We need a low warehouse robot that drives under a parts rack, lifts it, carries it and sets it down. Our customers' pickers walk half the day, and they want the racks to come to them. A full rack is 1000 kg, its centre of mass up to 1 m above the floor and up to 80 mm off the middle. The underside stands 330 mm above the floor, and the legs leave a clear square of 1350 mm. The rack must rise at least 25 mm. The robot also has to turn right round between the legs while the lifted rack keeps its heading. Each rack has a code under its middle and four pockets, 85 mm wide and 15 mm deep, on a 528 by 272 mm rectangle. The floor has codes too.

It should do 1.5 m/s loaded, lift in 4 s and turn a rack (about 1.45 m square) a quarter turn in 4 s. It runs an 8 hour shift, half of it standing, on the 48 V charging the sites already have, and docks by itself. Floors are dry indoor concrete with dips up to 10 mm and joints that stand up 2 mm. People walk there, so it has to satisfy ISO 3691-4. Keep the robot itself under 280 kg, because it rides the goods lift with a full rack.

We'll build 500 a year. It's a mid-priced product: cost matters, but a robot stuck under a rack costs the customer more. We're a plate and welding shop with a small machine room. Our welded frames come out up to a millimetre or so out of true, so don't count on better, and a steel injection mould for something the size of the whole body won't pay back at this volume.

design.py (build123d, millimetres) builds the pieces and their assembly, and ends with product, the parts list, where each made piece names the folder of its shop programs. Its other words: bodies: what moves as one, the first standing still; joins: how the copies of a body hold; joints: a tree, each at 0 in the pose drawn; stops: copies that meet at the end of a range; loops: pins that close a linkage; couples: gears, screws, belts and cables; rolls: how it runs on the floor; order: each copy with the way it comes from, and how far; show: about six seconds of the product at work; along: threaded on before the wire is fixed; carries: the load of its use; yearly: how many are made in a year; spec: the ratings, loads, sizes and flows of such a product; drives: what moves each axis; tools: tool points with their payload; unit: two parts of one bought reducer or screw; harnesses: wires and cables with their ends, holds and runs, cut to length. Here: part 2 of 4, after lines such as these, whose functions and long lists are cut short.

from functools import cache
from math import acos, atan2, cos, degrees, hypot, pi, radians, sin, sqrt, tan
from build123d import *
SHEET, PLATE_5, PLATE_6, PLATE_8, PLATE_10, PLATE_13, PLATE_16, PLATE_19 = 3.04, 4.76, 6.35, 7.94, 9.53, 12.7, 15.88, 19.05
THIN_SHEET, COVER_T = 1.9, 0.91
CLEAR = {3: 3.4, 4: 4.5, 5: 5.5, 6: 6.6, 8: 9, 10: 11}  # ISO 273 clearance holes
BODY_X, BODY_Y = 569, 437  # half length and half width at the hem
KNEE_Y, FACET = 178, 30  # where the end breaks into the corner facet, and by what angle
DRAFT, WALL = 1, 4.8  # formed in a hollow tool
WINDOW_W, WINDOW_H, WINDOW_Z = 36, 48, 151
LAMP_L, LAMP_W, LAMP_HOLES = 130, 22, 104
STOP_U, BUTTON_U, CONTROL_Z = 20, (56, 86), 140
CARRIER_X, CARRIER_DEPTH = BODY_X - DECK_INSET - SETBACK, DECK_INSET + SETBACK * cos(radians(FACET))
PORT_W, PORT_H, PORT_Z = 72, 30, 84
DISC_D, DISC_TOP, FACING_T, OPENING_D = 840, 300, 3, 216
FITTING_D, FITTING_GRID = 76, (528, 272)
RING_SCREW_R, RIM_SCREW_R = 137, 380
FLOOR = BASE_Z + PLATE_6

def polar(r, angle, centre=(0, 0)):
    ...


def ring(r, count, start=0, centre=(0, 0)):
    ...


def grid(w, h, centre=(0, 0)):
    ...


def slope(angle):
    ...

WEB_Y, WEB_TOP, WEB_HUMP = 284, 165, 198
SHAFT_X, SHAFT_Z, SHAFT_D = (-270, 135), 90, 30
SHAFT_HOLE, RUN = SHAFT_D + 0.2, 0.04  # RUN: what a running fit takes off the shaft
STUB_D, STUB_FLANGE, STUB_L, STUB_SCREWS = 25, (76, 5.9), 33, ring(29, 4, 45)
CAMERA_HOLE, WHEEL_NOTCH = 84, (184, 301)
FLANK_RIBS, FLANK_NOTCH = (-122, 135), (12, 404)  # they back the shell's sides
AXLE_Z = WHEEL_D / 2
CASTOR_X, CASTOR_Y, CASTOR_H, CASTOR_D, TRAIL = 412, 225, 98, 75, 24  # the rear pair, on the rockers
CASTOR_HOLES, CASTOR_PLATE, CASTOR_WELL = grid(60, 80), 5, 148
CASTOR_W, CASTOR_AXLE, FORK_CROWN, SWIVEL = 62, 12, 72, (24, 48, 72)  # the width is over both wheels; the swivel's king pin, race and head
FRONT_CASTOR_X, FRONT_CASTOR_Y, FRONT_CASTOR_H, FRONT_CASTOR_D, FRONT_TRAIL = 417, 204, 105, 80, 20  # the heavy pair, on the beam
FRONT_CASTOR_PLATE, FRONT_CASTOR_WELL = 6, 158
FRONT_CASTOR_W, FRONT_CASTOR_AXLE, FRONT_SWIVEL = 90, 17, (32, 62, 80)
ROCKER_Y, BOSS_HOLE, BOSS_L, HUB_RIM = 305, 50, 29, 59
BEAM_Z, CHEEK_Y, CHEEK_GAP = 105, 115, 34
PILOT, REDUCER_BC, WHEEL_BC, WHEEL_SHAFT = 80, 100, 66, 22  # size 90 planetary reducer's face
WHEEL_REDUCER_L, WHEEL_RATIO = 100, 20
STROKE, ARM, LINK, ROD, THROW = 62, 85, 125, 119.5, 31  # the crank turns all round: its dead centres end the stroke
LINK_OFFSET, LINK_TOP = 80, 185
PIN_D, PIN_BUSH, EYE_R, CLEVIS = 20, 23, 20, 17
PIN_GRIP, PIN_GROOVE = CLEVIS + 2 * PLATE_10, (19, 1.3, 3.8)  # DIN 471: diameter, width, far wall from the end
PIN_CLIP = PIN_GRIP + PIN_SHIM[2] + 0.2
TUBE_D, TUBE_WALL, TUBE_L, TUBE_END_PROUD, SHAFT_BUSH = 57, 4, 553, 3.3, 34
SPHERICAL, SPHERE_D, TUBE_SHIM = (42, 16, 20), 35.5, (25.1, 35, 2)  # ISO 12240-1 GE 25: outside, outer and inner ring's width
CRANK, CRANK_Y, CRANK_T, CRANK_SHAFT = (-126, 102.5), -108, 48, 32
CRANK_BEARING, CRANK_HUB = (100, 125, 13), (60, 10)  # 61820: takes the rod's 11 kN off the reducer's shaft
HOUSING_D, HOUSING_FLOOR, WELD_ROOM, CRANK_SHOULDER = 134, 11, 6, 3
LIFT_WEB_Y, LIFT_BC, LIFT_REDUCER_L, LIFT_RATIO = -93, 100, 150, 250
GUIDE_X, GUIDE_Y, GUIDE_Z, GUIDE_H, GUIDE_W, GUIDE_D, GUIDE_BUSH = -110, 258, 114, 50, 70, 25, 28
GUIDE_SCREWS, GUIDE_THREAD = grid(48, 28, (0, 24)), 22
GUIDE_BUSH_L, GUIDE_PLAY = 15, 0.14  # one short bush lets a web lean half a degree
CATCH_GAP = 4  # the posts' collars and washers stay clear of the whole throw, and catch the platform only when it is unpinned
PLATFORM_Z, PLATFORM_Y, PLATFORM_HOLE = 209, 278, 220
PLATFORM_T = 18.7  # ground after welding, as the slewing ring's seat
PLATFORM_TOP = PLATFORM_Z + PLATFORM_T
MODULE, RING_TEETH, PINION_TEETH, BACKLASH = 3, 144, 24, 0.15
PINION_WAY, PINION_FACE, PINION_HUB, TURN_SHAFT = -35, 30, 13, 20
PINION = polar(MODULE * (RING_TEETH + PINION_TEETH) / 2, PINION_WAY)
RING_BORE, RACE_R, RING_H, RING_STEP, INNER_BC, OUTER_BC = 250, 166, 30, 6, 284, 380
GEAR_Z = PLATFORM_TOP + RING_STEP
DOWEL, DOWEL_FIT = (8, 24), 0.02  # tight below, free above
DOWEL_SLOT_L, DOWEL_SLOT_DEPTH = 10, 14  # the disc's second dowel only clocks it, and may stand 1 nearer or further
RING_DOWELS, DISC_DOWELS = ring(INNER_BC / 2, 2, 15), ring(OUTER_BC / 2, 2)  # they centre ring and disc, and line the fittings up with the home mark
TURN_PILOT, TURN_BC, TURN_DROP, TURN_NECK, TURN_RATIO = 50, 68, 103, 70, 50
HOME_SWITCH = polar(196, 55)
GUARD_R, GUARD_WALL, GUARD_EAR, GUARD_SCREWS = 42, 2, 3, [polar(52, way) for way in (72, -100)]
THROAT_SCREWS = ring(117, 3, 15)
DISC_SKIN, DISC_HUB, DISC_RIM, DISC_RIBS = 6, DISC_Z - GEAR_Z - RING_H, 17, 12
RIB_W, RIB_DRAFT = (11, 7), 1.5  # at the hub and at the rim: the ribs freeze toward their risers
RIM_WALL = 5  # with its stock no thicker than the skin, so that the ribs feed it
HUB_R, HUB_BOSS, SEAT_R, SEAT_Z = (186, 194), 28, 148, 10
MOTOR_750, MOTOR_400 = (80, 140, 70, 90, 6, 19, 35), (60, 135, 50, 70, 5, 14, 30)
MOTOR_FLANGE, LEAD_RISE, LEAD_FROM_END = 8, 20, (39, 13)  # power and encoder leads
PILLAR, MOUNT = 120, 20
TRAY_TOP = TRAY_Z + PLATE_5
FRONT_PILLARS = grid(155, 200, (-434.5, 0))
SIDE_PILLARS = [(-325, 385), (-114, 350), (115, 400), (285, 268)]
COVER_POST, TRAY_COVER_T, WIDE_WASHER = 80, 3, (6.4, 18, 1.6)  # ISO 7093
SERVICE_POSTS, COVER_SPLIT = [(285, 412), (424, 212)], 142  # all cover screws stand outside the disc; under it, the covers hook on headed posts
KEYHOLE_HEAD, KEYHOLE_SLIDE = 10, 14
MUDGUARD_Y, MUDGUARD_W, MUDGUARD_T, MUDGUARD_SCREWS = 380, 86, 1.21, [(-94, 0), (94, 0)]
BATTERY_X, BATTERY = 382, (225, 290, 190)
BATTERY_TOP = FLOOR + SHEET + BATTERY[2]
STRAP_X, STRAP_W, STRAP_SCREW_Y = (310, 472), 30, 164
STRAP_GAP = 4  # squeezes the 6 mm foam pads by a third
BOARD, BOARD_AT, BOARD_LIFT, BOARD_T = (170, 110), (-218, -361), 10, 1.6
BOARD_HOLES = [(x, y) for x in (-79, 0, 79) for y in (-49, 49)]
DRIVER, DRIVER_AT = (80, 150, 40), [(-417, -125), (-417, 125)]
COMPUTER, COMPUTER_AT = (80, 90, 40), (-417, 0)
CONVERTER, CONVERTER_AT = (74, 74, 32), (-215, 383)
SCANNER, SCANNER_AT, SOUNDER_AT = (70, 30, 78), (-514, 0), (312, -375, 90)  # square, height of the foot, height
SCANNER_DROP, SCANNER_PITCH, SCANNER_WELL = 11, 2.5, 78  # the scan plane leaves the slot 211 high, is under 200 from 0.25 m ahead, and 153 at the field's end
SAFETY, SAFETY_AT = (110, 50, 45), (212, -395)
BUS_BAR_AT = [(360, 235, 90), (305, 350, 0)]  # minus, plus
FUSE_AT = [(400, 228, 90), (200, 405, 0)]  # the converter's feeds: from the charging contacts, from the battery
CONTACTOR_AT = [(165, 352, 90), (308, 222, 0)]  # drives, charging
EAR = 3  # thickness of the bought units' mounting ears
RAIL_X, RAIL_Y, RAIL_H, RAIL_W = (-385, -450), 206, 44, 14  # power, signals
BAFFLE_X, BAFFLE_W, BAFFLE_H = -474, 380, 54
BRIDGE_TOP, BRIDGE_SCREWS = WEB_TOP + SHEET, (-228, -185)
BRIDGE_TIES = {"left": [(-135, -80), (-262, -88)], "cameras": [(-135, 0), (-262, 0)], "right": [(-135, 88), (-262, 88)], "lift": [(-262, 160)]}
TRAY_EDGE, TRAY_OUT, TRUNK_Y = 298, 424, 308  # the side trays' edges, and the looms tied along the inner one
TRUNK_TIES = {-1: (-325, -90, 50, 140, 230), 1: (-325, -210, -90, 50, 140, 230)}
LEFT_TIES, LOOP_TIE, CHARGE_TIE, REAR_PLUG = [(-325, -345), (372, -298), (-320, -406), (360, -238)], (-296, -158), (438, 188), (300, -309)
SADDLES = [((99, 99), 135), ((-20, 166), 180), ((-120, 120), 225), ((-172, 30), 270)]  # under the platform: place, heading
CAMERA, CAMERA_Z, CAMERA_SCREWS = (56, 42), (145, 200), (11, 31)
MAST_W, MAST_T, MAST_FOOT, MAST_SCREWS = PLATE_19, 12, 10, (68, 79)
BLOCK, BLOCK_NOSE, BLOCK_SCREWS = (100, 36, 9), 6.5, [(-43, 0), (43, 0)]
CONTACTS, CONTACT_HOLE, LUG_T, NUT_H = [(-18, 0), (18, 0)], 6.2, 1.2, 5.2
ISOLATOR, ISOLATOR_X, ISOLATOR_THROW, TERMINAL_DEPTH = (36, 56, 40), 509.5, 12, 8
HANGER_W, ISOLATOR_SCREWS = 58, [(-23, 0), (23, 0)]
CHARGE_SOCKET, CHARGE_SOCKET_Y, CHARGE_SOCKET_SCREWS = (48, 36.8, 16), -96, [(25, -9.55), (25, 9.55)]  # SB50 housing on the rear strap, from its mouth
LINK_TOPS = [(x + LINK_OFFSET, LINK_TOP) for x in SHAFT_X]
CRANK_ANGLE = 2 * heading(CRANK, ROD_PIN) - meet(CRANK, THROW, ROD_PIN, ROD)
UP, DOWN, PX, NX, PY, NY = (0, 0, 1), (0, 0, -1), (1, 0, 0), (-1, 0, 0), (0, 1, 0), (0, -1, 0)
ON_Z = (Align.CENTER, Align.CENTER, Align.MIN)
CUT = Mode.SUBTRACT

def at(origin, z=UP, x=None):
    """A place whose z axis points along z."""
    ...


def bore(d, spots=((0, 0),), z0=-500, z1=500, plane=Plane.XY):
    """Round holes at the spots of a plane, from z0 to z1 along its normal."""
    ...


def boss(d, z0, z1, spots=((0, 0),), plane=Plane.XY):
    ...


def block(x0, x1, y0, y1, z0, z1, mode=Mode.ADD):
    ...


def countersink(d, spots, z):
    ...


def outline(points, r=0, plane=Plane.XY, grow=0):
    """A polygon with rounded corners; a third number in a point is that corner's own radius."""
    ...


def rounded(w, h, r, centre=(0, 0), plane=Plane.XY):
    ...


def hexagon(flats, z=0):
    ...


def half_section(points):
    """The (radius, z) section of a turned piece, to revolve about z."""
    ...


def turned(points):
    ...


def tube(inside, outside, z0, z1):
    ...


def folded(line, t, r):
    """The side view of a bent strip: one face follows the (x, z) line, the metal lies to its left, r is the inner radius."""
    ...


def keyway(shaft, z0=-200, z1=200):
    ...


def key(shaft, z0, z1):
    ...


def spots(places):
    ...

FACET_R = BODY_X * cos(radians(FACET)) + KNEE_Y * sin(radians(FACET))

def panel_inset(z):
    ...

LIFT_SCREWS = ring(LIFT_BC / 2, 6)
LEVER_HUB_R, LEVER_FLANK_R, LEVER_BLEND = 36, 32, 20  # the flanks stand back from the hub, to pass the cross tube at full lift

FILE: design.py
def lever_outline(r0, r1, length):
    lean = degrees(acos((r0 - r1) / length))
    with BuildSketch(mode=Mode.PRIVATE) as sketch:
        with BuildLine():
            a, b = polar(r0, lean), polar(r1, lean, (length, 0))
            Line(b, a)
            ThreePointArc(a, (-r0, 0), (a[0], -a[1]))
            Line((a[0], -a[1]), (b[0], -b[1]))
            ThreePointArc((b[0], -b[1]), (length + r1, 0), b)
        make_face()
    return sketch.sketch


def make_lever_plate():
    with BuildPart() as lever:
        with BuildSketch() as sketch:
            add(lever_outline(LEVER_FLANK_R, EYE_R, ARM))
            Circle(LEVER_HUB_R)
            fillet(sketch.vertices().filter_by_position(Axis.X, 0, LEVER_FLANK_R), LEVER_BLEND)
        extrude(amount=PLATE_10)
        bore(TUBE_D + 0.2)
        bore(PIN_D, [(ARM, 0)])
    return lever.part


def link(length, waist):
    with BuildPart() as bar:
        with BuildSketch() as sketch:
            with Locations((0, 0), (length, 0)):
                Circle(EYE_R)
            Rectangle(length, waist, align=(Align.MIN, Align.CENTER))
            fillet([v for v in sketch.vertices() if abs(abs(v.Y) - waist / 2) < 0.01], 20)
        extrude(amount=PLATE_16)
        bore(PIN_BUSH, eyes := [(0, 0), (length, 0)])
        countersink(PIN_BUSH + 1, eyes, PLATE_16)
    return bar.part


def make_lift_link():
    return link(LINK, 26)


def make_connecting_rod():
    return link(ROD, 30)


def make_tie_rod():
    return link(SHAFT_X[1] - SHAFT_X[0], 20)


def pin_tip(z):
    """A pin's end beyond z, with its DIN 471 groove."""
    r, floor, width, end = (PIN_D - RUN) / 2, PIN_GROOVE[0] / 2, PIN_GROOVE[1], z + PIN_GROOVE[2]
    return [(r, z), (floor, z), (floor, z + width), (r, z + width), (r, end - 0.6), (r - 0.6, end), (0, end)]


LINK_PIN_SECTION = [(0, -4), (13, -4), (13, 0), ((PIN_D - RUN) / 2, 0), *pin_tip(PIN_CLIP)]
CRANK_PIN_SEAT, CRANK_PIN_FREE, TIGHT = 30, 17.2, 0.04
CRANK_PIN_SECTION = [(0, -CRANK_PIN_SEAT), (PIN_D / 2 - 0.6, -CRANK_PIN_SEAT), ((PIN_D + TIGHT) / 2, 2 - CRANK_PIN_SEAT), ((PIN_D + TIGHT) / 2, 0), (12.5, 0), (12.5, 1),
                     ((PIN_D - RUN) / 2, 1), *pin_tip(CRANK_PIN_FREE)]


def make_link_pin():
    return turned(LINK_PIN_SECTION)


def make_crank_pin():
    return turned(CRANK_PIN_SECTION)


SET_SCREW_Z, SET_SCREW_R, PIN_HOLE_DEPTH = 24, 29, CRANK_PIN_SEAT + 1
PULLER_HOLES, PULLER_DEPTH = [(0, -32), (0, 32)], 18
CRANK_FROM_FACE = LIFT_WEB_Y - CRANK_Y
CRANK_BEARING_Z = CRANK_FROM_FACE + CRANK_T - CRANK_SHOULDER - CRANK_BEARING[2]  # from the reducer's face
KEY_HOLE = Rot(0, 0, round(CRANK_ANGLE) + 180) * at((HOUSING_D / 2, 0, CRANK_FROM_FACE + SET_SCREW_Z), PX)  # the key reaches the set screw here


def crank_section():
    hole, hub, rim, step = CRANK_SHAFT / 2, CRANK_HUB[0] / 2, CRANK_BEARING[0] / 2 + 0.005, CRANK_HUB[1]  # k5 seat
    shoulder = CRANK_T - CRANK_SHOULDER
    seat = shoulder - CRANK_BEARING[2]
    return [(hole + 0.5, 0), (hub - 1, 0), (hub, 1), (hub, step), (rim - 0.5, step), (rim - 0.5, seat - 2), (rim, seat), (rim, shoulder), (rim + 2.5, shoulder), (rim + 2.5, CRANK_T),
            (hole + 0.5, CRANK_T), (hole, CRANK_T - 0.5), (hole, 0.5)]


def make_crank():
    with BuildPart() as crank:
        revolve(half_section(crank_section()), Axis.Z)
        bore(PIN_D, [(-THROW, 0)], CRANK_T - PIN_HOLE_DEPTH)
        countersink(PIN_D + 1, [(-THROW, 0)], CRANK_T)
        keyway(CRANK_SHAFT)
        bore(8, PULLER_HOLES, CRANK_T - PULLER_DEPTH)
        bore(8, [(0, SET_SCREW_Z)], 0, plane=Plane.YZ)  # set screw over the key
        bore(CLEAR[8], [(0, SET_SCREW_Z)], SET_SCREW_R + 4, plane=Plane.YZ)
    return crank.part


def crank_housing_section():
    hole, spigot, rim, seat = CRANK_HUB[0] / 2 + 2, (PILOT - RUN) / 2, HOUSING_D / 2, CRANK_BEARING[1] / 2 + 0.015  # G7 seat: the crank slides in with its bearing
    floor, end = PLATE_13 + HOUSING_FLOOR, CRANK_BEARING_Z + CRANK_BEARING[2] + 1
    return [(hole, 8), (spigot - 0.5, 8), (spigot, 8.5), (spigot, PLATE_13), (rim - WELD_ROOM, PLATE_13), (rim, PLATE_13 + WELD_ROOM), (rim, end - 0.5), (rim - 0.5, end),
            (seat + 1, end), (seat, end - 1), (seat, CRANK_BEARING_Z), (seat - 2.5, CRANK_BEARING_Z), (seat - 2.5, floor), (hole, floor)]


def make_crank_housing():
    with BuildPart() as housing:
        revolve(half_section(crank_housing_section()), Axis.Z)
        bore(CLEAR[8], LIFT_SCREWS)
        countersink(18, LIFT_SCREWS, PLATE_13 + HOUSING_FLOOR)
        bore(10, z0=-10, z1=1, plane=Plane(KEY_HOLE))
    return housing.part


def make_guide_block():
    with BuildPart() as guide:
        back = WEB_Y - GUIDE_Y
        extrude(outline([(-GUIDE_W / 2, back, 1), (-GUIDE_W / 2, -4, 6), (-14, -22, 12), (14, -22, 12), (GUIDE_W / 2, -4, 6), (GUIDE_W / 2, back, 1)]), GUIDE_H)
        bore(GUIDE_BUSH)
        countersink(GUIDE_BUSH + 1, [(0, 0)], GUIDE_H)
        bore(8, GUIDE_SCREWS, -back, GUIDE_THREAD - back, Plane.XZ)
    return guide.part


POST_FOOT, POST_THREAD, SPIGOT_D = GUIDE_Z - STROKE - CATCH_GAP, 20, 20
POST_COLLAR = STROKE + GUIDE_H + 2 * CATCH_GAP


def guide_post_section():
    r, collar, top, spigot = (GUIDE_D - GUIDE_PLAY) / 2, POST_COLLAR, PLATFORM_Z - POST_FOOT, (SPIGOT_D - RUN) / 2
    return [(0, 0), (r - 1, 0), (r, 1), (r, collar), (17.5, collar), (17.5, top), (spigot, top), (spigot, top + 17), (spigot - 1, top + 18), (0, top + 18)]


def make_guide_post():
    with BuildPart() as post:
        revolve(half_section(section := guide_post_section()), Axis.Z)
        bore(8, z1=POST_THREAD)
        bore(8, z0=section[-1][1] - POST_THREAD)
    return post.part


def make_end_washer():
    return tube(CLEAR[8], 34, 0, PLATE_5)


TURN_SCREWS = ring(TURN_BC / 2, 4, 45)


def make_platform():
    with BuildPart() as platform:
        y, front, rear = PLATFORM_Y, LINK_TOPS[0][0] - 32, LINK_TOPS[1][0] + 32
        side = [(-190, 60), (-155, 145), (front, 228), (front, y), (-88, y), (-80, 200), (-45, 180), (75, 180), (rear - 67, y), (rear, y)]
        extrude(outline([*side, (rear, 228), (158, 137), (190, 60), (190, -55), (rear, -105), *[(a, -b) for a, b in side[::-1]]], 10), PLATFORM_T)
        bore(PLATFORM_HOLE)
        bore(8, ring(INNER_BC / 2, 12))
        bore(SPIGOT_D, [(GUIDE_X, -GUIDE_Y)])
        extrude(rounded(SPIGOT_D + 0.2, SPIGOT_D + 2, SPIGOT_D / 2 - 0.5, (GUIDE_X, GUIDE_Y)), PLATFORM_T, mode=CUT)  # this post is set to the welded frame's width
        bore(DOWEL[0] - DOWEL_FIT, RING_DOWELS)
        bore(TURN_PILOT, [PINION])  # cut in one jig with the dowels' holes, which fixes the backlash
        bore(CLEAR[6], screws := [(PINION[0] + x, PINION[1] + y) for x, y in TURN_SCREWS])
        countersink(13.6, screws, PLATFORM_T)
        bore(12, [HOME_SWITCH])
        bore(4, [spot for spot, _ in SADDLES] + THROAT_SCREWS + [(PINION[0] + x, PINION[1] + y) for x, y in GUARD_SCREWS])
    return platform.part


def make_platform_lug():
    with BuildPart() as lug:
        top = PLATFORM_Z - LINK_TOP
        extrude(outline([(-25, top), (-EYE_R, -EYE_R, EYE_R - 1), (EYE_R, -EYE_R, EYE_R - 1), (25, top)]), PLATE_10)
        bore(PIN_D)
    return lug.part


# ---------------------------------------------------------------- Turntable
def gear_outline(teeth):
    """Involute teeth of 20 degrees, one of them on +x."""
    pitch = MODULE * teeth / 2
    base, root, tip = pitch * cos(radians(20)), pitch - 1.25 * MODULE, pitch + MODULE
    involute = lambda r: degrees(tan(acos(base / r)) - acos(base / r))
    half = lambda r: 90 / teeth - degrees(BACKLASH / 2 / pitch) + involute(pitch) - involute(max(r, base))
    flank, edges = [max(base, root), (max(base, root) + tip) / 2, tip], []
    for way in (360 * k / teeth for k in range(teeth)):
        for s in (-1, 1):
            edges.append(Edge.make_three_point_arc(*[polar(r, way + s * half(r)) for r in flank]))
            if base > root:
                edges.append(Edge.make_line(polar(root, way + s * half(root)), polar(base, way + s * half(base))))
        edges.append(Edge.make_line(polar(tip, way - half(tip)), polar(tip, way + half(tip))))
        edges.append(Edge.make_line(polar(root, way + half(root)), polar(root, way + 360 / teeth - half(root))))
    return Face(Wire(edges))


PINION_RECESS = 8


def pinion_section(bore_d=TURN_SHAFT):
    tip, r, floor = MODULE * (PINION_TEETH + 2) / 2, bore_d / 2, PINION_FACE - PINION_RECESS
    return [(TURN_SHAFT / 2 + 0.5, -PINION_HUB), (19, -PINION_HUB), (20, 1 - PINION_HUB), (20, 0), (tip, 0), (tip, PINION_FACE), (18, PINION_FACE), (18, floor), (r, floor), (r, 0.5 - PINION_HUB)]


def make_pinion():
    with BuildPart() as pinion:
        extrude(gear_outline(PINION_TEETH), PINION_FACE, both=True)
        revolve(half_section([(r + (r > 30), z) for r, z in pinion_section()]), Axis.Z, mode=Mode.INTERSECT)
        keyway(TURN_SHAFT)
    return pinion.part


GUARD_H, GUARD_DRAFT = GEAR_Z + PINION_FACE + 1.5 - PLATFORM_TOP, 2
SHUT_OFF = 4  # the lean of faces on which a mould's halves shut, as in the guard's open side


def guard_dome(wall):
    """The guard's inside, or with its wall its outside, cut back clear of the gear ring."""
    r, h, clear = GUARD_R + wall, GUARD_H + wall, MODULE * (RING_TEETH + 2) / 2 + 3
    with BuildPart(mode=Mode.PRIVATE) as dome:
        revolve(half_section([(0, 0), (r + GUARD_H * slope(GUARD_DRAFT), 0), (r, h, 1 + wall), (0, h)]), Axis.Z)
        with Locations((-PINION[0], -PINION[1])):
            Cone(clear, clear + 2 * GUARD_H * slope(SHUT_OFF), 2 * GUARD_H, align=ON_Z, mode=CUT)
    return dome.part


def make_pinion_guard():
    with BuildPart() as guard:
        add(guard_dome(GUARD_WALL))
        with BuildSketch():
            for x, y in GUARD_SCREWS:
                SlotCenterPoint((0.9 * x, 0.9 * y), (x, y), 16)
        extrude(amount=GUARD_EAR, taper=GUARD_DRAFT)
        add(guard_dome(0), mode=CUT)
        bore(16)  # the end screw's head
        bore(CLEAR[4], GUARD_SCREWS)
    return guard.part


THROAT_GAP, CAMERA_SCREW_HEAD = 4, 4  # the opening clears the camera, its mast and the screw heads behind the mast


def make_throat_plate():
    """Keeps hands and dropped parts out of the drives under the disc's opening"""
    behind = MAST_T + CAMERA_SCREW_HEAD
    with BuildPart() as throat:
        boss(RING_BORE - 4, 0, COVER_T)
        extrude(rounded(CAMERA[0] + behind + 2 * THROAT_GAP, CAMERA[0] + 2 * THROAT_GAP, 6, (behind / 2, 0)), COVER_T, mode=CUT)
        bore(CLEAR[4], THROAT_SCREWS)
    return throat.part


FITTINGS = grid(*FITTING_GRID)
DISC_BOLTS, RING_SCREWS, RIM_SCREWS = ring(OUTER_BC / 2, DISC_RIBS, 15), ring(RING_SCREW_R, 8), [p for k, p in enumerate(ring(RIM_SCREW_R, 16)) if k % 4]
DISC_COUNTERBORE, RIM_THREAD, HEAD_ROOM = (18, 11), 13, 10


def rib_section(r, width, z):
    """A rib of the disc at radius r, from inside the skin down to z."""
    top = 1 - DISC_SKIN
    root = width / 2 + (top - z) * slope(RIB_DRAFT)
    return outline([(-root, top), (-width / 2, z), (width / 2, z), (root, top)], plane=Plane.YZ.offset(r))


def disc_casting(stock=0):
    """The ribbed disc, top face at z = 0, with stock on the faces that are machined. Ribs and hub are."""
    r0, r1, (h0, h1), skin = OPENING_D / 2 - stock, DISC_D / 2 + stock, HUB_R, -DISC_SKIN
    lean, rim = stock / 4, DISC_D / 2 - RIM_WALL
    with BuildPart(mode=Mode.PRIVATE) as casting:
        revolve(half_section([(r0 - lean, stock), (r1 + lean, stock), (r1, -DISC_RIM), (rim, -DISC_RIM), (rim - 0.5, skin, 3), (h1 + 1.5, skin, 4), (h1, -DISC_HUB),
                              *[(r, -DISC_HUB - stock) for r in (h1 - lean / 4, h0 + lean / 4) if stock], (h0, -DISC_HUB), (h0 - 1.5, skin, 4),
                              (SEAT_R + 1, skin), (SEAT_R, -SEAT_Z), *[(SEAT_R - lean, -SEAT_Z - stock)] * bool(stock), (r0, -SEAT_Z - stock)]), Axis.Z)
        rib = loft([rib_section(h1 - 2, RIB_W[0], 4 - DISC_HUB), rib_section(rim + 2, RIB_W[1], 1 - DISC_RIM)], mode=Mode.PRIVATE)
        with PolarLocations(0, DISC_RIBS, 15):
            add(rib)
        for places, r, depth, more in ((FITTINGS, 11, DISC_RIM + 2, 0), (DISC_BOLTS, HUB_BOSS / 2, DISC_HUB, stock), (DISC_DOWELS, 9, DISC_HUB, stock)):
            with Locations(*[(x, y, -depth - more) for x, y in places]):
                Cone(r - more * slope(2), r + (depth - 2) * slope(2), depth + more - 2, align=ON_Z)
    return casting.part


def dowel_slot():
    """In the hub's face, along the line between the dowels."""
    with BuildSketch(Plane.XY.offset(-DISC_HUB), mode=Mode.PRIVATE) as slot:
        with Locations(DISC_DOWELS[1]):
            SlotOverall(DOWEL_SLOT_L, DOWEL[0] + DOWEL_FIT)
    return slot.sketch


def make_disc():
    with BuildPart() as disc:
        add(disc_casting())
        bore(CLEAR[10], DISC_BOLTS)
        bore(DISC_COUNTERBORE[0], DISC_BOLTS, -DISC_COUNTERBORE[1])
        bore(CLEAR[4], RING_SCREWS)
        bore(8, FITTINGS)
        bore(DOWEL[0] + DOWEL_FIT, DISC_DOWELS[:1])
        extrude(dowel_slot(), DOWEL_SLOT_DEPTH, mode=CUT)
        bore(4, RIM_SCREWS, -RIM_THREAD)
    return disc.part


def make_disc_cover():
    """Carries the bonded facing, and comes off to bare the disc's screws"""
    with BuildPart() as cover:
        boss(DISC_D, 0, COVER_T)
        bore(OPENING_D)
        bore(CLEAR[8], FITTINGS)
        bore(CLEAR[4], RING_SCREWS[1::2] + RIM_SCREWS)
        bore(HEAD_ROOM, RING_SCREWS[::2])  # these four keep the centre ring on the disc
    return cover.part


def make_facing():
    with BuildPart() as facing:
        boss(DISC_D, 0, FACING_T)
        bore(OPENING_D)
        bore(FITTING_D + 1, FITTINGS)
        bore(HEAD_ROOM, RING_SCREWS + RIM_SCREWS)
    return facing.part


FITTING_SEAT = 5
FITTING_SECTION = [(CLEAR[8] / 2, 0), (FITTING_D / 2, 0), (FITTING_D / 2, 6), (FITTING_D / 2 - 2, 8), (22, 8), (17, 11.5), (10, 13), (7, 13), (7, FITTING_SEAT), (CLEAR[8] / 2, FITTING_SEAT)]
CENTRE_RING_SECTION = [(86, -42), (90, -42), (90, -9), (145, -9), (145, 0), (OPENING_D / 2, 0), (OPENING_D / 2, -3), (88, -3), (86, -5)]


def make_locating_cone():
    return turned(FITTING_SECTION)


def make_centre_ring():
    with BuildPart() as collar:
        revolve(half_section(CENTRE_RING_SECTION), Axis.Z)
        bore(4, RING_SCREWS)
    return collar.part


# ---------------------------------------------------------------- What carries the electrics
def on_tray(x, y, turn=0):
    return Pos(x, y, TRAY_TOP) * Rot(0, 0, turn)


def ear_screws(place, pitch):
    return [on_tray(*place) * Pos(s * pitch / 2, 0, EAR) for s in (-1, 1)]


EARS = {"driver": 92, "computer": 92, "scanner": 96, "converter": 86, "sounder": 72, "safety": 122, "bus bar": 86, "fuse": 72, "contactor": 56}  # pitch of two M4 screws
FRONT_UNITS = [*[(spot, "driver") for spot in DRIVER_AT], (COMPUTER_AT, "computer"), ((*SCANNER_AT, 90), "scanner")]
LEFT_UNITS = [(SOUNDER_AT, "sounder"), (SAFETY_AT, "safety")]
RIGHT_UNITS = [(CONVERTER_AT, "converter"), *[(p, "bus bar") for p in BUS_BAR_AT], *[(p, "fuse") for p in FUSE_AT], *[(p, "contactor") for p in CONTACTOR_AT]]
FRONT_SCREWS, LEFT_SCREWS, RIGHT_SCREWS = [[s for place, kind in units for s in ear_screws(place, EARS[kind])] for units in (FRONT_UNITS, LEFT_UNITS, RIGHT_UNITS)]
RAIL_SCREWS = [(x, s * (RAIL_Y + 15)) for x in RAIL_X for s in (-1, 1)]
BAFFLE_SCREWS = [(BAFFLE_X - 14, s * 150) for s in (-1, 1)]

BOARD_POSTS = [(BOARD_AT[0] + x, BOARD_AT[1] + y) for x, y in BOARD_HOLES]


def tie_slots(x, y, pitch=14):
    """Two slots for a cable tie round a bundle that runs along x."""
    for s in (-1, 1):
        extrude(rounded(9, 5, 2, (x, y + s * pitch / 2)), 20, mode=CUT)


def make_front_tray():
    with BuildPart() as tray:
        half = [(BAFFLE_X - 2, SCANNER_WELL / 2, 3), (-535, SCANNER_WELL / 2, 3), (-535, 150), (-465, 235), (-360, 235)]
        extrude(outline([*half, (-345, 200), (-345, -125), (-286, -141), (-286, -175), (-345, -191), *[(p[0], -p[1], *p[2:]) for p in half[::-1]]], 6), PLATE_5)
        bore(CLEAR[6], FRONT_PILLARS)
        bore(4, spots(FRONT_SCREWS) + RAIL_SCREWS + BAFFLE_SCREWS)
        tie_slots(*LOOP_TIE)
    return tray.part


TRAY_NOSE = [(-320, TRAY_OUT), (-345, 400), (-345, TRAY_EDGE)]  # the ends of a side tray and of its covers
TRAY_TAIL = [(268, TRAY_EDGE), (268, 178), (450, 178), (450, 214), (339, 417), (322, TRAY_OUT)]


def keyhole(spot, way):
    """The post's head passes KEYHOLE_SLIDE along that way."""
    with BuildSketch(mode=Mode.PRIVATE) as slot:
        SlotCenterPoint(polar(KEYHOLE_SLIDE / 2, way, spot), spot, CLEAR[6] + 0.4)
    extrude(slot.sketch, TRAY_COVER_T, mode=CUT)
    bore(KEYHOLE_HEAD + 2, [polar(KEYHOLE_SLIDE, way, spot)])


def make_tray_cover():
    """Keeps fingers and dirt off the control board and the converter. With one screw out it draws forward from under the disc, inside the flank ribs."""
    rear, waist, rib = COVER_SPLIT - 1, FLANK_NOTCH[1] + 4, FLANK_RIBS[0] - FLANK_NOTCH[0] / 2
    with BuildPart() as cover:
        extrude(outline([*TRAY_NOSE, (rear, TRAY_EDGE), (rear, waist), (rib, waist), (rib, TRAY_OUT)], 6), TRAY_COVER_T)
        bore(CLEAR[6], SIDE_PILLARS[:1])
        for spot in SIDE_PILLARS[1:3]:
            keyhole(spot, 0)
    return cover.part


def make_service_cover():
    """Lies over the fuses, contactors and safety controller. With two screws out it draws sideways from under the disc."""
    with BuildPart() as cover:
        extrude(outline([(COVER_SPLIT + 1, TRAY_EDGE), *TRAY_TAIL, (COVER_SPLIT + 1, TRAY_OUT)], 6), TRAY_COVER_T)
        bore(CLEAR[6], SERVICE_POSTS)
        keyhole(SIDE_PILLARS[3], -90)
    return cover.part


MUDGUARD_LINE = [(-101, 0), (-86, 0), (-50, 44), (50, 44), (86, 0), (101, 0)]


def make_mudguard():
    with BuildPart() as guard:
        extrude(folded(MUDGUARD_LINE, MUDGUARD_T, 2), MUDGUARD_W / 2, both=True)
        bore(CLEAR[4], MUDGUARD_SCREWS)
    return guard.part


def side_tray(s, screws):
    with BuildPart() as tray:
        extrude(outline([(x, s * y) for x, y in (*TRAY_NOSE, *TRAY_TAIL, (86, TRAY_OUT), (86, 337), (-86, 337), (-86, TRAY_OUT))], 6), PLATE_5)
        for x in FLANK_RIBS:
            extrude(rounded(FLANK_NOTCH[0], 60, 4, (x, s * (FLANK_NOTCH[1] + 30))), PLATE_5, mode=CUT)
        bore(CLEAR[6], [(x, s * y) for x, y in SIDE_PILLARS + SERVICE_POSTS])
        bore(4, spots(screws) + [(x, s * MUDGUARD_Y) for x, _ in MUDGUARD_SCREWS])
        for x in TRUNK_TIES[s]:  # ties pass through the slot and round the tray's edge
            extrude(rounded(9, 5, 2, (x, s * (2 * TRUNK_Y - TRAY_EDGE))), PLATE_5, mode=CUT)
        if s < 0:
            bore(3, BOARD_POSTS)
            extrude(rounded(24, 28, 8, (-118, -378)), PLATE_5, mode=CUT)  # the lift switches' leads come up here
            for spot in LEFT_TIES:
                tie_slots(*spot)
        else:
            extrude(rounded(9, 5, 2, (CHARGE_TIE[0], CHARGE_TIE[1] + 10)), PLATE_5, mode=CUT)
    return tray.part


def make_left_tray():
    return side_tray(-1, LEFT_SCREWS)


def make_right_tray():
    return side_tray(1, RIGHT_SCREWS)


def make_cable_bridge():
    with BuildPart() as bridge:
        extrude(outline([(-280, -112), (-175, -112), (-150, -100), (-120, -100), (-120, 108), (-244, 108), (-244, 178), (-280, 178)], 8), SHEET)
        bore(CLEAR[5], [(x, LIFT_WEB_Y - PLATE_13 / 2) for x in BRIDGE_SCREWS])
        for lane in BRIDGE_TIES.values():
            for spot in lane:
                tie_slots(*spot)
    return bridge.part


def hat(half, height, foot):
    return [(-half - foot, 0), (-half, 0), (-half, height), (half, height), (half, 0), (half + foot, 0)]


RAIL_LINE, STRAP_LINE = hat(RAIL_Y, RAIL_H, 23), hat(BATTERY[1] / 2 + 1, BATTERY_TOP + STRAP_GAP - FLOOR, 25)
BAFFLE_LINE, BAFFLE_NOTCH = [(-22, 0), (0, 0), (0, BAFFLE_H)], (SCANNER_WELL, 8)
CRADLE_HALF, CRADLE_W = BATTERY[0] / 2 + 1 + SHEET, 220
CRADLE_LINE = [(-CRADLE_HALF, 30), (-CRADLE_HALF, 0), (BATTERY[0] / 2 - 6, 0)]  # open at the rear, where the pack slides out under the disc
BACKSTOP_LINE, BACKSTOP_W = [(BATTERY_X + BATTERY[0] / 2 + 1, 28), (BATTERY_X + BATTERY[0] / 2 + 1, 0), (CARRIER_X, 0)], 90
HANGER_X, HANGER_Z = ISOLATOR_X - SHEET, BATTERY_TOP + STRAP_GAP + THIN_SHEET
HANGER_LINE = [(STRAP_X[1] - STRAP_W / 2 + 5, HANGER_Z), (HANGER_X, HANGER_Z), (HANGER_X, WINDOW_Z - 10)]


def make_loom_rail():
    with BuildPart() as rail:
        extrude(folded(RAIL_LINE, THIN_SHEET, 2), RAIL_W / 2, both=True)
        bore(CLEAR[4], [(y, 0) for _, y in RAIL_SCREWS[:2]])
    return rail.part


def bent_strap():
    with BuildPart() as strap:
        extrude(folded(STRAP_LINE, THIN_SHEET, 2), STRAP_W / 2, both=True)
        bore(CLEAR[6], [(-STRAP_SCREW_Y, 0), (STRAP_SCREW_Y, 0)])
    return strap.part


SOCKET_HOLES = [(CHARGE_SOCKET_Y + x, y) for x, y in CHARGE_SOCKET_SCREWS]


def make_battery_strap():
    with BuildPart() as strap:
        add(bent_strap())
        bore(3, SOCKET_HOLES)
    return strap.part


def make_scanner_baffle():
    with BuildPart() as baffle:
        extrude(folded(BAFFLE_LINE, THIN_SHEET, 2), BAFFLE_W / 2, both=True)
        block(-30, 1, -BAFFLE_NOTCH[0] / 2, BAFFLE_NOTCH[0] / 2, 0, BAFFLE_NOTCH[1], CUT)  # round the scanner's foot
        bore(CLEAR[4], [(x - BAFFLE_X, y) for x, y in BAFFLE_SCREWS])
    return baffle.part


def make_battery_cradle():
    with BuildPart() as cradle:
        extrude(folded(CRADLE_LINE, SHEET, 3), CRADLE_W / 2, both=True)
    return cradle.part


def make_battery_stop():
    """Welded to the rear carrier, so that it comes away with the rear end."""
    with BuildPart() as stop:
        extrude(folded(BACKSTOP_LINE, SHEET, 3), BACKSTOP_W / 2, both=True)
    return stop.part


def make_isolator_hanger():
    with BuildPart() as hanger:
        extrude(folded(HANGER_LINE, SHEET, 3), HANGER_W / 2, both=True)
        bore(3, [(y, WINDOW_Z) for y, _ in ISOLATOR_SCREWS], 0, BODY_X, Plane.YZ)
    return hanger.part


def make_battery_pad():
    with BuildPart() as pad:
        extrude(rounded(STRAP_W, STRAP_W, 2), STRAP_GAP)
    return pad.part


MAST_HOLES = [z + s * d for z, s in zip(CAMERA_Z, (-1, 1)) for d in CAMERA_SCREWS]


def make_camera_mast():
    with BuildPart() as mast:
        face, clear, top, toe = CAMERA[0] / 2, CAMERA_HOLE / 2 + 4, CAMERA_Z[1] + CAMERA[1], MAST_SCREWS[1] + 6
        extrude(outline([(clear, FLOOR), (toe, FLOOR), (toe, FLOOR + MAST_FOOT), (clear + MAST_T, FLOOR + MAST_FOOT, 6.5), (clear + MAST_T, 72, 10), (face + MAST_T, 100, 10), (face + MAST_T, top),
                         (face, top), (face, 96, 10), (clear, 68, 10)], 0.5), MAST_W)
        bore(CLEAR[4], [(z, MAST_W / 2) for z in MAST_HOLES], plane=Plane.YZ)
        bore(CLEAR[6], [(x, MAST_W / 2) for x in MAST_SCREWS], plane=Plane.XZ)
    return mast.part


def make_charging_block():
    with BuildPart() as insulator:
        extrude(rounded(*BLOCK[:2], 4), -BLOCK[2])
        extrude(rounded(PORT_W, PORT_H, 6), BLOCK_NOSE)
        bore(CLEAR[3], BLOCK_SCREWS)
        bore(CONTACT_HOLE, CONTACTS)
    return insulator.part


CONTACT_THREAD = (-29, -14)
CONTACT_SECTION = [(0, CONTACT_THREAD[0]), (2.3, CONTACT_THREAD[0]), (3, CONTACT_THREAD[0] + 0.7), (3, 0), (11, 0), (11, 1.5), (10, 2.5), (0, 2.5)]


def make_charging_contact():
    return turned(CONTACT_SECTION)


def make_control_board():
    with BuildPart() as board:
        extrude(rounded(*BOARD, 0), BOARD_T)
        bore(3.2, BOARD_HOLES)
    return board.part


def make_lamp_board():
    with BuildPart() as board:
        extrude(rounded(LAMP_L, LAMP_W, 0), BOARD_T)
        bore(3.2, [(-LAMP_HOLES / 2, 0), (LAMP_HOLES / 2, 0)])
    return board.part


# ---------------------------------------------------------------- Bought drives
def servo_case(square, length, pilot, circle, screw, shaft, _):
    """Flange, stator, brake and encoder cap, with the outlets of both leads on +y."""
    with BuildPart() as case:
        extrude(rounded(square, square, 4), 26 - length)
        extrude(rounded(square - 6, square - 6, 16), -length)
        with Locations(*[(x, y, -length) for x, y in grid(square, square)]):
            Box(corner := square - circle / sqrt(2) + 2 * screw + 2, corner, length - MOTOR_FLANGE, align=ON_Z, mode=CUT)
        boss(pilot - RUN, 0, 3)
        for z, width in zip(LEAD_FROM_END, (20, 14)):
            block(-11, 11, 0, square / 2 + LEAD_RISE + 8, z - length - width / 2, z - length + width / 2)
        bore(CLEAR[screw], ring(circle / 2, 4, 45))
        bore(shaft + 0.1, z0=10 - length)
        bore(square / 2 + 1, z0=-81, z1=-14)
    return case.part


def servo_rotor(square, length, pilot, circle, screw, shaft, reach):
    with BuildPart() as rotor:
        boss(shaft, 11 - length, reach)
        boss(square / 2, -80.9, -14.1)
        key(shaft, 8, reach - 2)
    return rotor.part


def motor_seat(motor, plane):
    """Pilot, screw holes and the coupling's room in a reducer's input face; the plane's normal points inward."""
    _, _, pilot, circle, screw, shaft, reach = motor
    bore(pilot, z0=0, z1=4, plane=plane)
    bore(shaft + 10, z0=0, z1=6, plane=plane)
    bore(shaft + 16.1, z0=5.9, z1=reach + 4.1, plane=plane)
    bore(screw, ring(circle / 2, 4, 45), 0, 15, plane)


def reducer_input(motor, length):
    """The keyed coupling with its sun shaft, from the motor's face."""
    shaft, reach = motor[-2:]
    with BuildPart() as coupling:
        boss(shaft + 16, 6, reach + 4)
        bore(shaft + 0.02, z1=reach + 1)
        keyway(shaft, z1=reach + 1)
        boss(12, reach + 2, length)
    return coupling.part


def gear_room(d, depth, shaft):
    bore(d + 0.2, z0=-depth - 0.1, z1=-19.9)
    bore(shaft + 8.1, z0=-20)


def reducer_output(d, depth, shaft, collar, key_span, tapped=False):
    """The planet carrier with its keyed shaft."""
    with BuildPart() as output:
        boss(d, -depth, -20)
        boss(shaft + 8, -20, collar)
        boss(shaft - 0.02, collar, end := key_span[1] + 2)
        key(shaft, *key_span)
        if tapped:
            bore(8, z0=end - 20)
    return output.part


def make_wheel_reducer():
    with BuildPart() as case:
        extrude(rounded(90, 90, 10), -22)
        boss(88, -WHEEL_REDUCER_L + 25, 0)
        extrude(rounded(80, 80, 4, plane=(back := Plane.XY.offset(-WHEEL_REDUCER_L))), 25)
        boss(PILOT - RUN, 0, 8)
        bore(8, ring(REDUCER_BC / 2, 4, 45), -20, 0)
        gear_room(64, 55, WHEEL_SHAFT)
        bore(13)
        motor_seat(MOTOR_750, back)
    return case.part


def make_lift_reducer():
    with BuildPart() as case:
        boss(120, -LIFT_REDUCER_L + 55, 0)
        boss(90, -LIFT_REDUCER_L + 25, 0)
        extrude(rounded(80, 80, 4, plane=(back := Plane.XY.offset(-LIFT_REDUCER_L))), 25)
        boss(PILOT - RUN, 0, 7)
        bore(8, LIFT_SCREWS, -20, 0)
        gear_room(84, 90, CRANK_SHAFT)
        bore(13)
        motor_seat(MOTOR_750, back)
    return case.part


TURN_INPUT = at((0, TURN_NECK, -TURN_DROP), NY)


def make_turn_reducer():
    with BuildPart() as case:
        boss(80, 35 - TURN_DROP, 0)
        extrude(rounded(78, 78, 8, plane=Plane.XY.offset(-TURN_DROP)), 36, both=True)
        extrude(rounded(60, 60, 4, plane=Plane(TURN_INPUT)), 35)
        boss(TURN_PILOT - RUN, 0, 4)
        bore(6, TURN_SCREWS, -15, 0)
        gear_room(54, TURN_DROP - 7, TURN_SHAFT)
        bore(13, z0=0, z1=TURN_NECK, plane=Plane(TURN_INPUT))
        motor_seat(MOTOR_400, Plane(TURN_INPUT))
    return case.part


def raceway(z, gap):
    return [(RACE_R + gap, z - 7 - gap), (RACE_R + 7 + 2 * gap, z), (RACE_R + gap, z + 7 + gap)]


def make_slewing_inner_ring():
    with BuildPart() as inner:
        revolve(half_section([(RING_BORE / 2, 0), (RACE_R, 0), *raceway((RING_H + RING_STEP) / 2, 0), (RACE_R, RING_H), (RING_BORE / 2, RING_H)]), Axis.Z)
        bore(CLEAR[8], ring(INNER_BC / 2, 12))
        bore(14, ring(INNER_BC / 2, 12), RING_H - 8)
        bore(DOWEL[0] + DOWEL_FIT, RING_DOWELS)
    return inner.part


def make_slewing_gear_ring():
    with BuildPart() as outer:
        extrude(gear_outline(RING_TEETH), RING_H, dir=UP)
        revolve(half_section([(0, 0), (RACE_R + 0.05, 0), *raceway((RING_H - RING_STEP) / 2, 0.05), (RACE_R + 0.05, RING_H), (0, RING_H)]), Axis.Z, mode=CUT)
        bore(10, DISC_BOLTS, RING_H - 22)
        bore(DOWEL[0] - DOWEL_FIT, DISC_DOWELS, RING_H - DOWEL[1] / 2)
        bore(20, [HOME_SWITCH], z1=8)  # the home mark
    return outer.part


def castor_plate(height, t, swivel):
    pin, race, _ = swivel
    with BuildPart() as plate:
        extrude(rounded(80, 100, 8, plane=Plane.XY.offset(height)), -t)
        boss(pin, height - 14, height)
        boss(race, height - 15, height - 10)
        bore(CLEAR[8], CASTOR_HOLES)
    return plate.part


def castor_fork(height, t, swivel, d, trail, axle):
    pin, race, head = swivel
    with BuildPart() as fork:
        boss(head, height - 16, height - t - 0.1)
        boss(FORK_CROWN, d + 4, height - 16)
        extrude(outline([(-30, d + 5), (trail - 14, 22, 10), (trail + 18, 22, 12), (34, d + 5)], plane=Plane.XZ), 5, both=True)
        bore(pin + 0.1, z0=height - 14)
        bore(race + 0.1, z0=height - 15.05, z1=height - 9.95)
        bore(axle + 0.1, [(trail, d / 2)], plane=Plane.XZ)
    return fork.part


def castor_wheels(d, width, axle):
    side = width / 2
    half = [(axle / 2, 5.2), (d / 2, 5.2, 3), (d / 2, side, 3), (28, side), (26, side - 3), (0, side - 3)]
    return turned(half + [(p[0], -p[1], *p[2:]) for p in half[::-1]])


def make_castor_plate():
    return castor_plate(CASTOR_H, CASTOR_PLATE, SWIVEL)


def make_castor_fork():
    return castor_fork(CASTOR_H, CASTOR_PLATE, SWIVEL, CASTOR_D, TRAIL, CASTOR_AXLE)


def make_castor_wheels():
    return castor_wheels(CASTOR_D, CASTOR_W, CASTOR_AXLE)


def make_front_castor_plate():
    return castor_plate(FRONT_CASTOR_H, FRONT_CASTOR_PLATE, FRONT_SWIVEL)


def make_front_castor_fork():
    return castor_fork(FRONT_CASTOR_H, FRONT_CASTOR_PLATE, FRONT_SWIVEL, FRONT_CASTOR_D, FRONT_TRAIL, FRONT_CASTOR_AXLE)


def make_front_castor_wheels():
    return castor_wheels(FRONT_CASTOR_D, FRONT_CASTOR_W, FRONT_CASTOR_AXLE)


# ---------------------------------------------------------------- Bought electrics
def ears(kind, width=16):
    extrude(rounded(EARS[kind] + 12, width, 3), EAR)
    bore(CLEAR[4], [(-EARS[kind] / 2, 0), (EARS[kind] / 2, 0)])


def studs(places, z):
    """M6 terminals: the lug lies at z, under the nut."""
    boss(12, z - 3, z, places)
    boss(6, z, z + 12, places)


DRIVER_SOCKETS, DRIVER_TOP_SOCKETS = (-54, -22, 22, 54), (-30, 30)  # encoder, motor, motor, encoder; supply, control


def make_servo_driver():
    with BuildPart() as driver:
        length, width, height = DRIVER
        extrude(rounded(length, width, 3), height)
        ears("driver", width)
        for y in DRIVER_SOCKETS:
            block(0, length / 2 + 2, y - 9, y + 9, 13, 27)
        for y in DRIVER_TOP_SOCKETS:
            block(-7, 7, y - 12, y + 12, 0, height + 1)
    return driver.part


def make_computer():
    with BuildPart() as computer:
        length, width, height = COMPUTER
        extrude(rounded(length, width, 3), height)
        ears("computer", width)
        for y in (-14, 14):
            block(0, length / 2 + 2, y - 8, y + 8, 13, 27)
        block(-7, 7, -32, -14, 0, height + 1)
        boss(6.35, height, height + 8, [(0, 25)])  # RP-SMA
    return computer.part


def make_antenna():
    return turned([(3.175, 0), (5, 0), (5, 12), (4, 50, 3), (0, 50), (0, 9), (3.175, 9)])


SCANNER_HEAD = Pos(0, 0, -SCANNER_DROP) * Rot(-SCANNER_PITCH, 0, 0)


def make_scanner():
    """Hangs through the tray in its maker's alignment cradle, clamped nose down."""
    side, foot, top = SCANNER
    cheek = SCANNER_WELL / 2 - 1
    with BuildPart() as head:
        extrude(rounded(side, side, 5), foot)
        revolve(half_section([(0, foot), (26, foot), (30, top - 14), (31, top - 14), (31, top, 4), (0, top)]), Axis.Z)
    with BuildPart() as scanner:
        ears("scanner")
        extrude(rounded(28, 22, 4, (0, 5), Plane.YZ), cheek, both=True)
        boss(7, -cheek - 3, cheek + 3, [(0, 10)], Plane.YZ)  # clamp screws
        with Locations(SCANNER_HEAD):
            add(head.part)
    return scanner.part


def make_safety_controller():
    with BuildPart() as controller:
        length, width, height = SAFETY
        extrude(rounded(length, width, 3), height)
        ears("safety")
        block(-20, 20, 0, width / 2 + 2, 13, 27)
    return controller.part


def make_converter():
    with BuildPart() as converter:
        extrude(rounded(*CONVERTER[:2], 3), CONVERTER[2])
        for y in range(-30, 31, 10):
            block(-40, 40, y - 3, y + 3, CONVERTER[2] - 8, CONVERTER[2], CUT)
        ears("converter")
    return converter.part


def make_sounder():
    with BuildPart() as sounder:
        revolve(half_section([(0, 0), (29, 0), (29, 30), (26, 30), (8, 20), (0, 22)]), Axis.Z)
        ears("sounder")
    return sounder.part


STUD_Z, CONTACTOR_H = 24, 46
STUDS = {"bus bar": (-26, 0, 26), "fuse": (-20, 20), "contactor": (-12, 12)}


def stud_points(kind):
    return [(0, y, CONTACTOR_H) if kind == "contactor" else (y, 0, STUD_Z) for y in STUDS[kind]]


ISOLATOR_TERMINALS = [place for x, z in ((9, 26), (-9, 12))  # line and load of the battery's pole, then of the charger's
                      for place in (at((x, ISOLATOR[1] / 2 - TERMINAL_DEPTH, 20), PY), at((ISOLATOR[0] / 2 - TERMINAL_DEPTH, -16, z), PX))]


def make_isolator():
    width, height, depth = ISOLATOR
    with BuildPart() as isolator:
        extrude(rounded(HANGER_W, 16, 3), EAR)
        extrude(rounded(width, height, 3), depth)
        bore(CLEAR[3], ISOLATOR_SCREWS)
        for terminal in ISOLATOR_TERMINALS:
            bore(9, z0=0, plane=Plane(terminal))
        block(-10.1, 10.1, -ISOLATOR_THROW / 2 - 17, ISOLATOR_THROW / 2 + 17, depth - 5.1, depth - 1.9, CUT)
        block(-7.1, 7.1, -ISOLATOR_THROW / 2 - 3.5, ISOLATOR_THROW / 2 + 3.5, depth - 2, depth, CUT)
    return isolator.part


def make_isolator_handle():
    depth, on = ISOLATOR[2], ISOLATOR_THROW / 2
    with BuildPart() as handle:
        block(-10, 10, on - 17, on + 17, depth - 5, depth - 2)
        extrude(rounded(14, 6, 1.5, (0, on), Plane.XY.offset(depth - 2)), 9)
    return handle.part


def terminal_block(kind):
    with BuildPart() as holder:
        extrude(rounded(EARS[kind] - 12, 22, 3), STUD_Z - 3)
        ears(kind)
        block(STUDS[kind][0], STUDS[kind][-1], -5, 5, 0, STUD_Z - 1)
        studs([(x, 0) for x in STUDS[kind]], STUD_Z)
    return holder.part


def make_contactor():
    with BuildPart() as contactor:
        boss(42, 0, CONTACTOR_H - 3)
        ears("contactor")
        studs([(0, y) for y in STUDS["contactor"]], CONTACTOR_H)
    return contactor.part


def make_battery():
    with BuildPart() as battery:
        Box(*BATTERY, align=ON_Z)
        fillet(battery.edges(), 5)
        top = BATTERY[2]
        block(-34, 4, 20, 60, top, top + 20)  # SB50 socket
        block(-10, 10, -90, -70, top, top + 16)  # CAN socket
        extrude(rounded(110, 44, 12, (0, top), Plane.YZ.offset(40)), 12)  # handle
        extrude(rounded(90, 14, 4, (0, top + 7), Plane.YZ.offset(40)), 12, mode=CUT)
    return battery.part


def make_charge_socket():
    length, width, height = CHARGE_SOCKET
    with BuildPart() as housing:
        extrude(rounded(length, width, 1, (length / 2, 0)), height)
        bore(3.6, CHARGE_SOCKET_SCREWS)
    return housing.part


def make_camera():
    with BuildPart() as camera:
        side, depth = CAMERA
        extrude(rounded(side, side, 6), depth)
        revolve(half_section([(0, depth), (27, depth), (27, depth + 8), (14, depth + 8), (12, depth + 2), (9, depth + 2), (9, depth + 7), (0, depth + 7)]), Axis.Z)  # ring light and lens
        bore(4, [(0, z) for z in CAMERA_SCREWS], side / 2 - 10, plane=Plane.YZ)
    return camera.part


SWITCH_L = 40


def make_inductive_switch():
    return turned([(0, 0), (6, 0), (6, 4 - SWITCH_L), (4, -SWITCH_L), (0, -SWITCH_L)])


STOP_DEPTH, BUTTON_DEPTH = 24, 30


def make_stop_body():
    return turned([(0, -STOP_DEPTH), (10.5, -STOP_DEPTH), (10.5, -13), (11, -13), (11, 0), (14.75, 0), (14.75, 19, 1.2), (8.05, 19), (8.05, -2), (9.05, -2), (9.05, -9), (0, -9)])


def make_stop_head():
    return turned([(0, -5), (9, -5), (9, -2), (8, -2), (8, 24), (20, 24, 1.5), (20, 39, 6), (0, 39)])


def make_button_body():
    return turned([(0, -BUTTON_DEPTH), (8.5, -BUTTON_DEPTH), (8.5, -14), (9.5, -14), (9.5, 0), (11, 0), (11, 1.4), (10.2, 2.2), (7.05, 2.2), (7.05, -2), (7.85, -2), (7.85, -6), (0, -6)])


def make_button_cap():
    return turned([(0, -4), (7.8, -4), (7.8, -2), (7, -2), (7, 5, 1), (0, 5)])


KEY_DEPTH, KEY_TURN = 10, 45


def make_key_switch():
    return turned([(0, -KEY_DEPTH), (7, -KEY_DEPTH), (7, -7), (8, -7), (8, 0), (10, 0), (10, 26, 1), (6.05, 26), (6.05, 8), (7.05, 8), (7.05, 4), (0, 4)])


def make_key_barrel():
    with BuildPart() as barrel:
        revolve(half_section([(0, 4.05), (7, 4.05), (7, 7.95), (6, 7.95), (6, 26), (0, 26)]), Axis.Z)
        block(-1, 1, -4, 4, 10, 26, CUT)
    return barrel.part


TIE_BASE_H, SADDLE_ARM = 5, 11


def tie_bridge(x):
    block(x - 5, x + 5, -5, 5, 0, TIE_BASE_H)
    block(x - 2.6, x + 2.6, -10, 10, 1.6, 3.6, CUT)


def make_tie_saddle():
    with BuildPart() as saddle:
        extrude(rounded(SADDLE_ARM + 12, 12, 2, (SADDLE_ARM / 2, 0)), 3)
        bore(CLEAR[4])
        tie_bridge(SADDLE_ARM)
    return saddle.part


def make_tie_base():
    with BuildPart() as base:
        extrude(rounded(19, 19, 2), 1.6)
        tie_bridge(0)
    return base.part


# ---------------------------------------------------------------- Standard parts
KEY_FLATS = {3: 2.5, 4: 3, 5: 4, 6: 5, 8: 6, 10: 8}


def screw(d, length, head, flats, top):
    """A screw from the half section of its head."""
    with BuildPart() as part:
        revolve(half_section([(0, -length), (d / 2 - 0.4, -length), (d / 2, 0.4 - length), *head, (0, top)]), Axis.Z)
        extrude(hexagon(flats, top), -0.4 * d, mode=CUT)
    return part.part


def cap_screw(d, length):  # ISO 4762
    r = {3: 5.5, 4: 7, 5: 8.5, 6: 10, 8: 13, 10: 16}[d] / 2
    return screw(d, length, [(d / 2, 0), (r, 0), (r, 0.9 * d), (r - 0.1 * d, d)], KEY_FLATS[d], d)


def button_screw(d, length):  # ISO 7380
    r, flats = {3: (2.85, 2), 4: (3.8, 2.5), 6: (5.25, 4)}[d]
    return screw(d, length, [(d / 2, 0), (r, 0), (r, 0.1 * d), (0.8 * r, 0.36 * d), (0.48 * r, 0.55 * d)], flats, 0.55 * d)


def sunk_screw(d, length):  # ISO 10642
    return screw(d, length, [(d / 2, -0.62 * d), (1.12 * d, 0)], KEY_FLATS[d] - 1, 0)


def set_screw(d, length):  # ISO 4026
    return screw(d, length, [(d / 2, 0)], d / 2, 0)


def tapping_screw(d, length):
    return screw(d, length, [(d / 2, 0), (2.75, 0), (2.75, 1.4), (1.8, 2.4)], 2, 2.4)


def nut(d, flats, height):
    with BuildPart() as part:
        extrude(hexagon(flats), height)
        bore(d)
    return part.part


def washer(inside, outside, t):  # ISO 7089
    return turned([(inside / 2, 0), (outside / 2, 0), (outside / 2, t), (inside / 2, t)])


def standoff(d, flats, height, stud, depth):
    with BuildPart() as part:
        extrude(hexagon(flats), height)
        boss(d, -stud, 0)
        bore(d, z0=height - depth)
    return part.part


def make_keyhole_post():
    neck = COVER_POST + TRAY_COVER_T + 0.2
    with BuildPart() as post:
        extrude(hexagon(10), COVER_POST)
        boss(6, -12, neck)
        boss(KEYHOLE_HEAD, neck, neck + 2)
    return post.part


def make_rubber_mount():
    return turned([(0, -18), (3, -18), (3, 0), (10, 0), (10, MOUNT), (3, MOUNT), (3, MOUNT - 8), (0, MOUNT - 8)])


def rolled(section, joint):
    """A bush or pin that is rolled from strip, with its joint at -y."""
    with BuildPart() as part:
        revolve(half_section(section), Axis.Z)
        block(-joint / 2, joint / 2, -100, 0, -100, 100, CUT)
    return part.part


def wrapped_bush(inside, outside, length):  # ISO 3547
    a, b, lead = inside / 2, outside / 2, slope(20)
    return rolled([(a + 0.3, 0), (b - lead, 0), (b, 1), (b, length - 1), (b - lead, length), (a + 0.3, length), (a, length - 0.3), (a, 0.3)], 0.1 + 0.008 * outside)


def flanged_bush(length):  # ISO 3547
    a, b = SHAFT_D / 2, SHAFT_BUSH / 2
    return rolled([(a, 2 - length), (b - slope(20), 2 - length), (b, 3 - length), (b, 0), (21, 0), (21, 2), (a, 2, 1.8)], 0.1 + 0.008 * SHAFT_BUSH)


def dowel(d, length):  # ISO 8734
    return turned([(0, 0), (d / 2 - 0.4, 0), (d / 2, 1.6), (d / 2, length - 1.6), (d / 2 - 0.4, length), (0, length)])


def spring_pin(d, length):  # ISO 8752
    return rolled([(0.3 * d, 0), (0.45 * d, 0), (d / 2, 2), (d / 2, length - 2), (0.45 * d, length), (0.3 * d, length)], 1)


def circlip(groove, t, width, lug, gap, hole):  # DIN 471
    r, eye = groove / 2, gap / 2 + hole
    with BuildPart() as clip:
        with BuildSketch() as flat:
            with Locations((0, 0.2 * width)):
                Circle(r + 0.8 * width)
            with Locations((-eye, -0.6 * r), (eye, -0.6 * r)):
                Rectangle(2 * hole, r + lug, align=(Align.CENTER, Align.MAX))
            Circle(r + lug, mode=Mode.INTERSECT)
            Circle(r, mode=CUT)
            Rectangle(gap, r + 2 * lug, align=(Align.CENTER, Align.MAX), mode=CUT)
            fillet(flat.vertices(), 0.15 * width)
        extrude(amount=t)
        bore(hole, [(s * eye, -sqrt((r + lug - hole) ** 2 - eye**2)) for s in (-1, 1)])
    return clip.part


def bore_circlip(groove, t, width):  # DIN 472
    with BuildPart() as clip:
        boss(groove, 0, t)
        bore(groove - 1.6 * width, [(0, -0.2 * width)])
        boss(1.3 * width, 0, t, lugs := [polar(groove / 2 - 0.7 * width, -90 + s * degrees(2.4 * width / groove)) for s in (-1, 1)])
        bore(2, lugs)
        block(-0.6 * width, 0.6 * width, -groove, 0, 0, t, CUT)
    return clip.part


def bearing_ring(size, outer):
    (d, big, w), race = size, size[0] / 2 + 5 + 0.03 * outer
    edge = big / 2 if outer else d / 2
    return turned([(edge, 0, 0.8), (race, 0), (race, 4), (race + 3.5, w / 2), (race, w - 4), (race, w), (edge, w, 0.8)])


def spherical_ring(outer):  # ISO 12240-1
    outside, width = SPHERICAL[0], SPHERICAL[1 if outer else 2]
    with BuildPart() as part:
        boss(outside, -width / 2, width / 2)
        Sphere(SPHERE_D / 2 + 0.02 * outer, mode=CUT if outer else Mode.INTERSECT)
        bore(STUB_D)
    return part.part


# ---------------------------------------------------------------- Places
SIDES = (-1, 1)  # left, right
FLIP = Rot(180, 0, 0)


def across(spot, y, way=-1, turn=0):
    """A place at (x, z) and y, with its z axis across the robot."""
    return at((spot[0], y, spot[1]), (0, way, 0), (-way, 0, 0)) * Rot(0, 0, turn)


def centred(spot, y, t, turn=0):
    return across(spot, y + t / 2, turn=turn)


def clevis(spot, y, turn=0):
    return [centred(spot, y + s * (CLEVIS + PLATE_10) / 2, PLATE_10, turn) for s in SIDES]


def on_facet(hand, u, z, depth):
    return Rot(0, 0, hand * FACET) * at((FACET_R - depth, hand * u, z), PX)


def on_panel(u):
    return on_facet(-1, u, CONTROL_Z, panel_inset(CONTROL_Z)) * Rot(-DRAFT, 0, 0)


def pattern(places, points, z=0):
    return [place * Pos(x, y, z) for place in places for x, y in points]


def lifted(places, z):
    return pattern(places, [(0, 0)], z)


def level(points, z):
    return [Pos(x, y, z) for x, y in points]


def both_ends(places, half):
    return [place * flip * Pos(0, 0, half) for place in places for flip in (Location(), FLIP)]


WHEEL_FACES = [across((0, AXLE_Z), s * ROCKER_Y, s) for s in SIDES]
WHEEL_MOTORS = lifted(WHEEL_FACES, -WHEEL_REDUCER_L)
LIFT_FACE = across(CRANK, LIFT_WEB_Y)
LIFT_MOTOR = LIFT_FACE * Pos(0, 0, -LIFT_REDUCER_L)
CRANK_PLACE = across(CRANK, CRANK_Y, turn=CRANK_ANGLE + 180)

TURN_FACE = Pos(*PINION, PLATFORM_Z)
TURN_MOTOR = TURN_FACE * TURN_INPUT
PINION_PLACE = Pos(*PINION, GEAR_Z) * (IN_MESH := Rot(0, 0, PINION_WAY + 180 + 180 / PINION_TEETH))
BEAM_PIVOT = at((-FRONT_CASTOR_X, 0, BEAM_Z), PX)
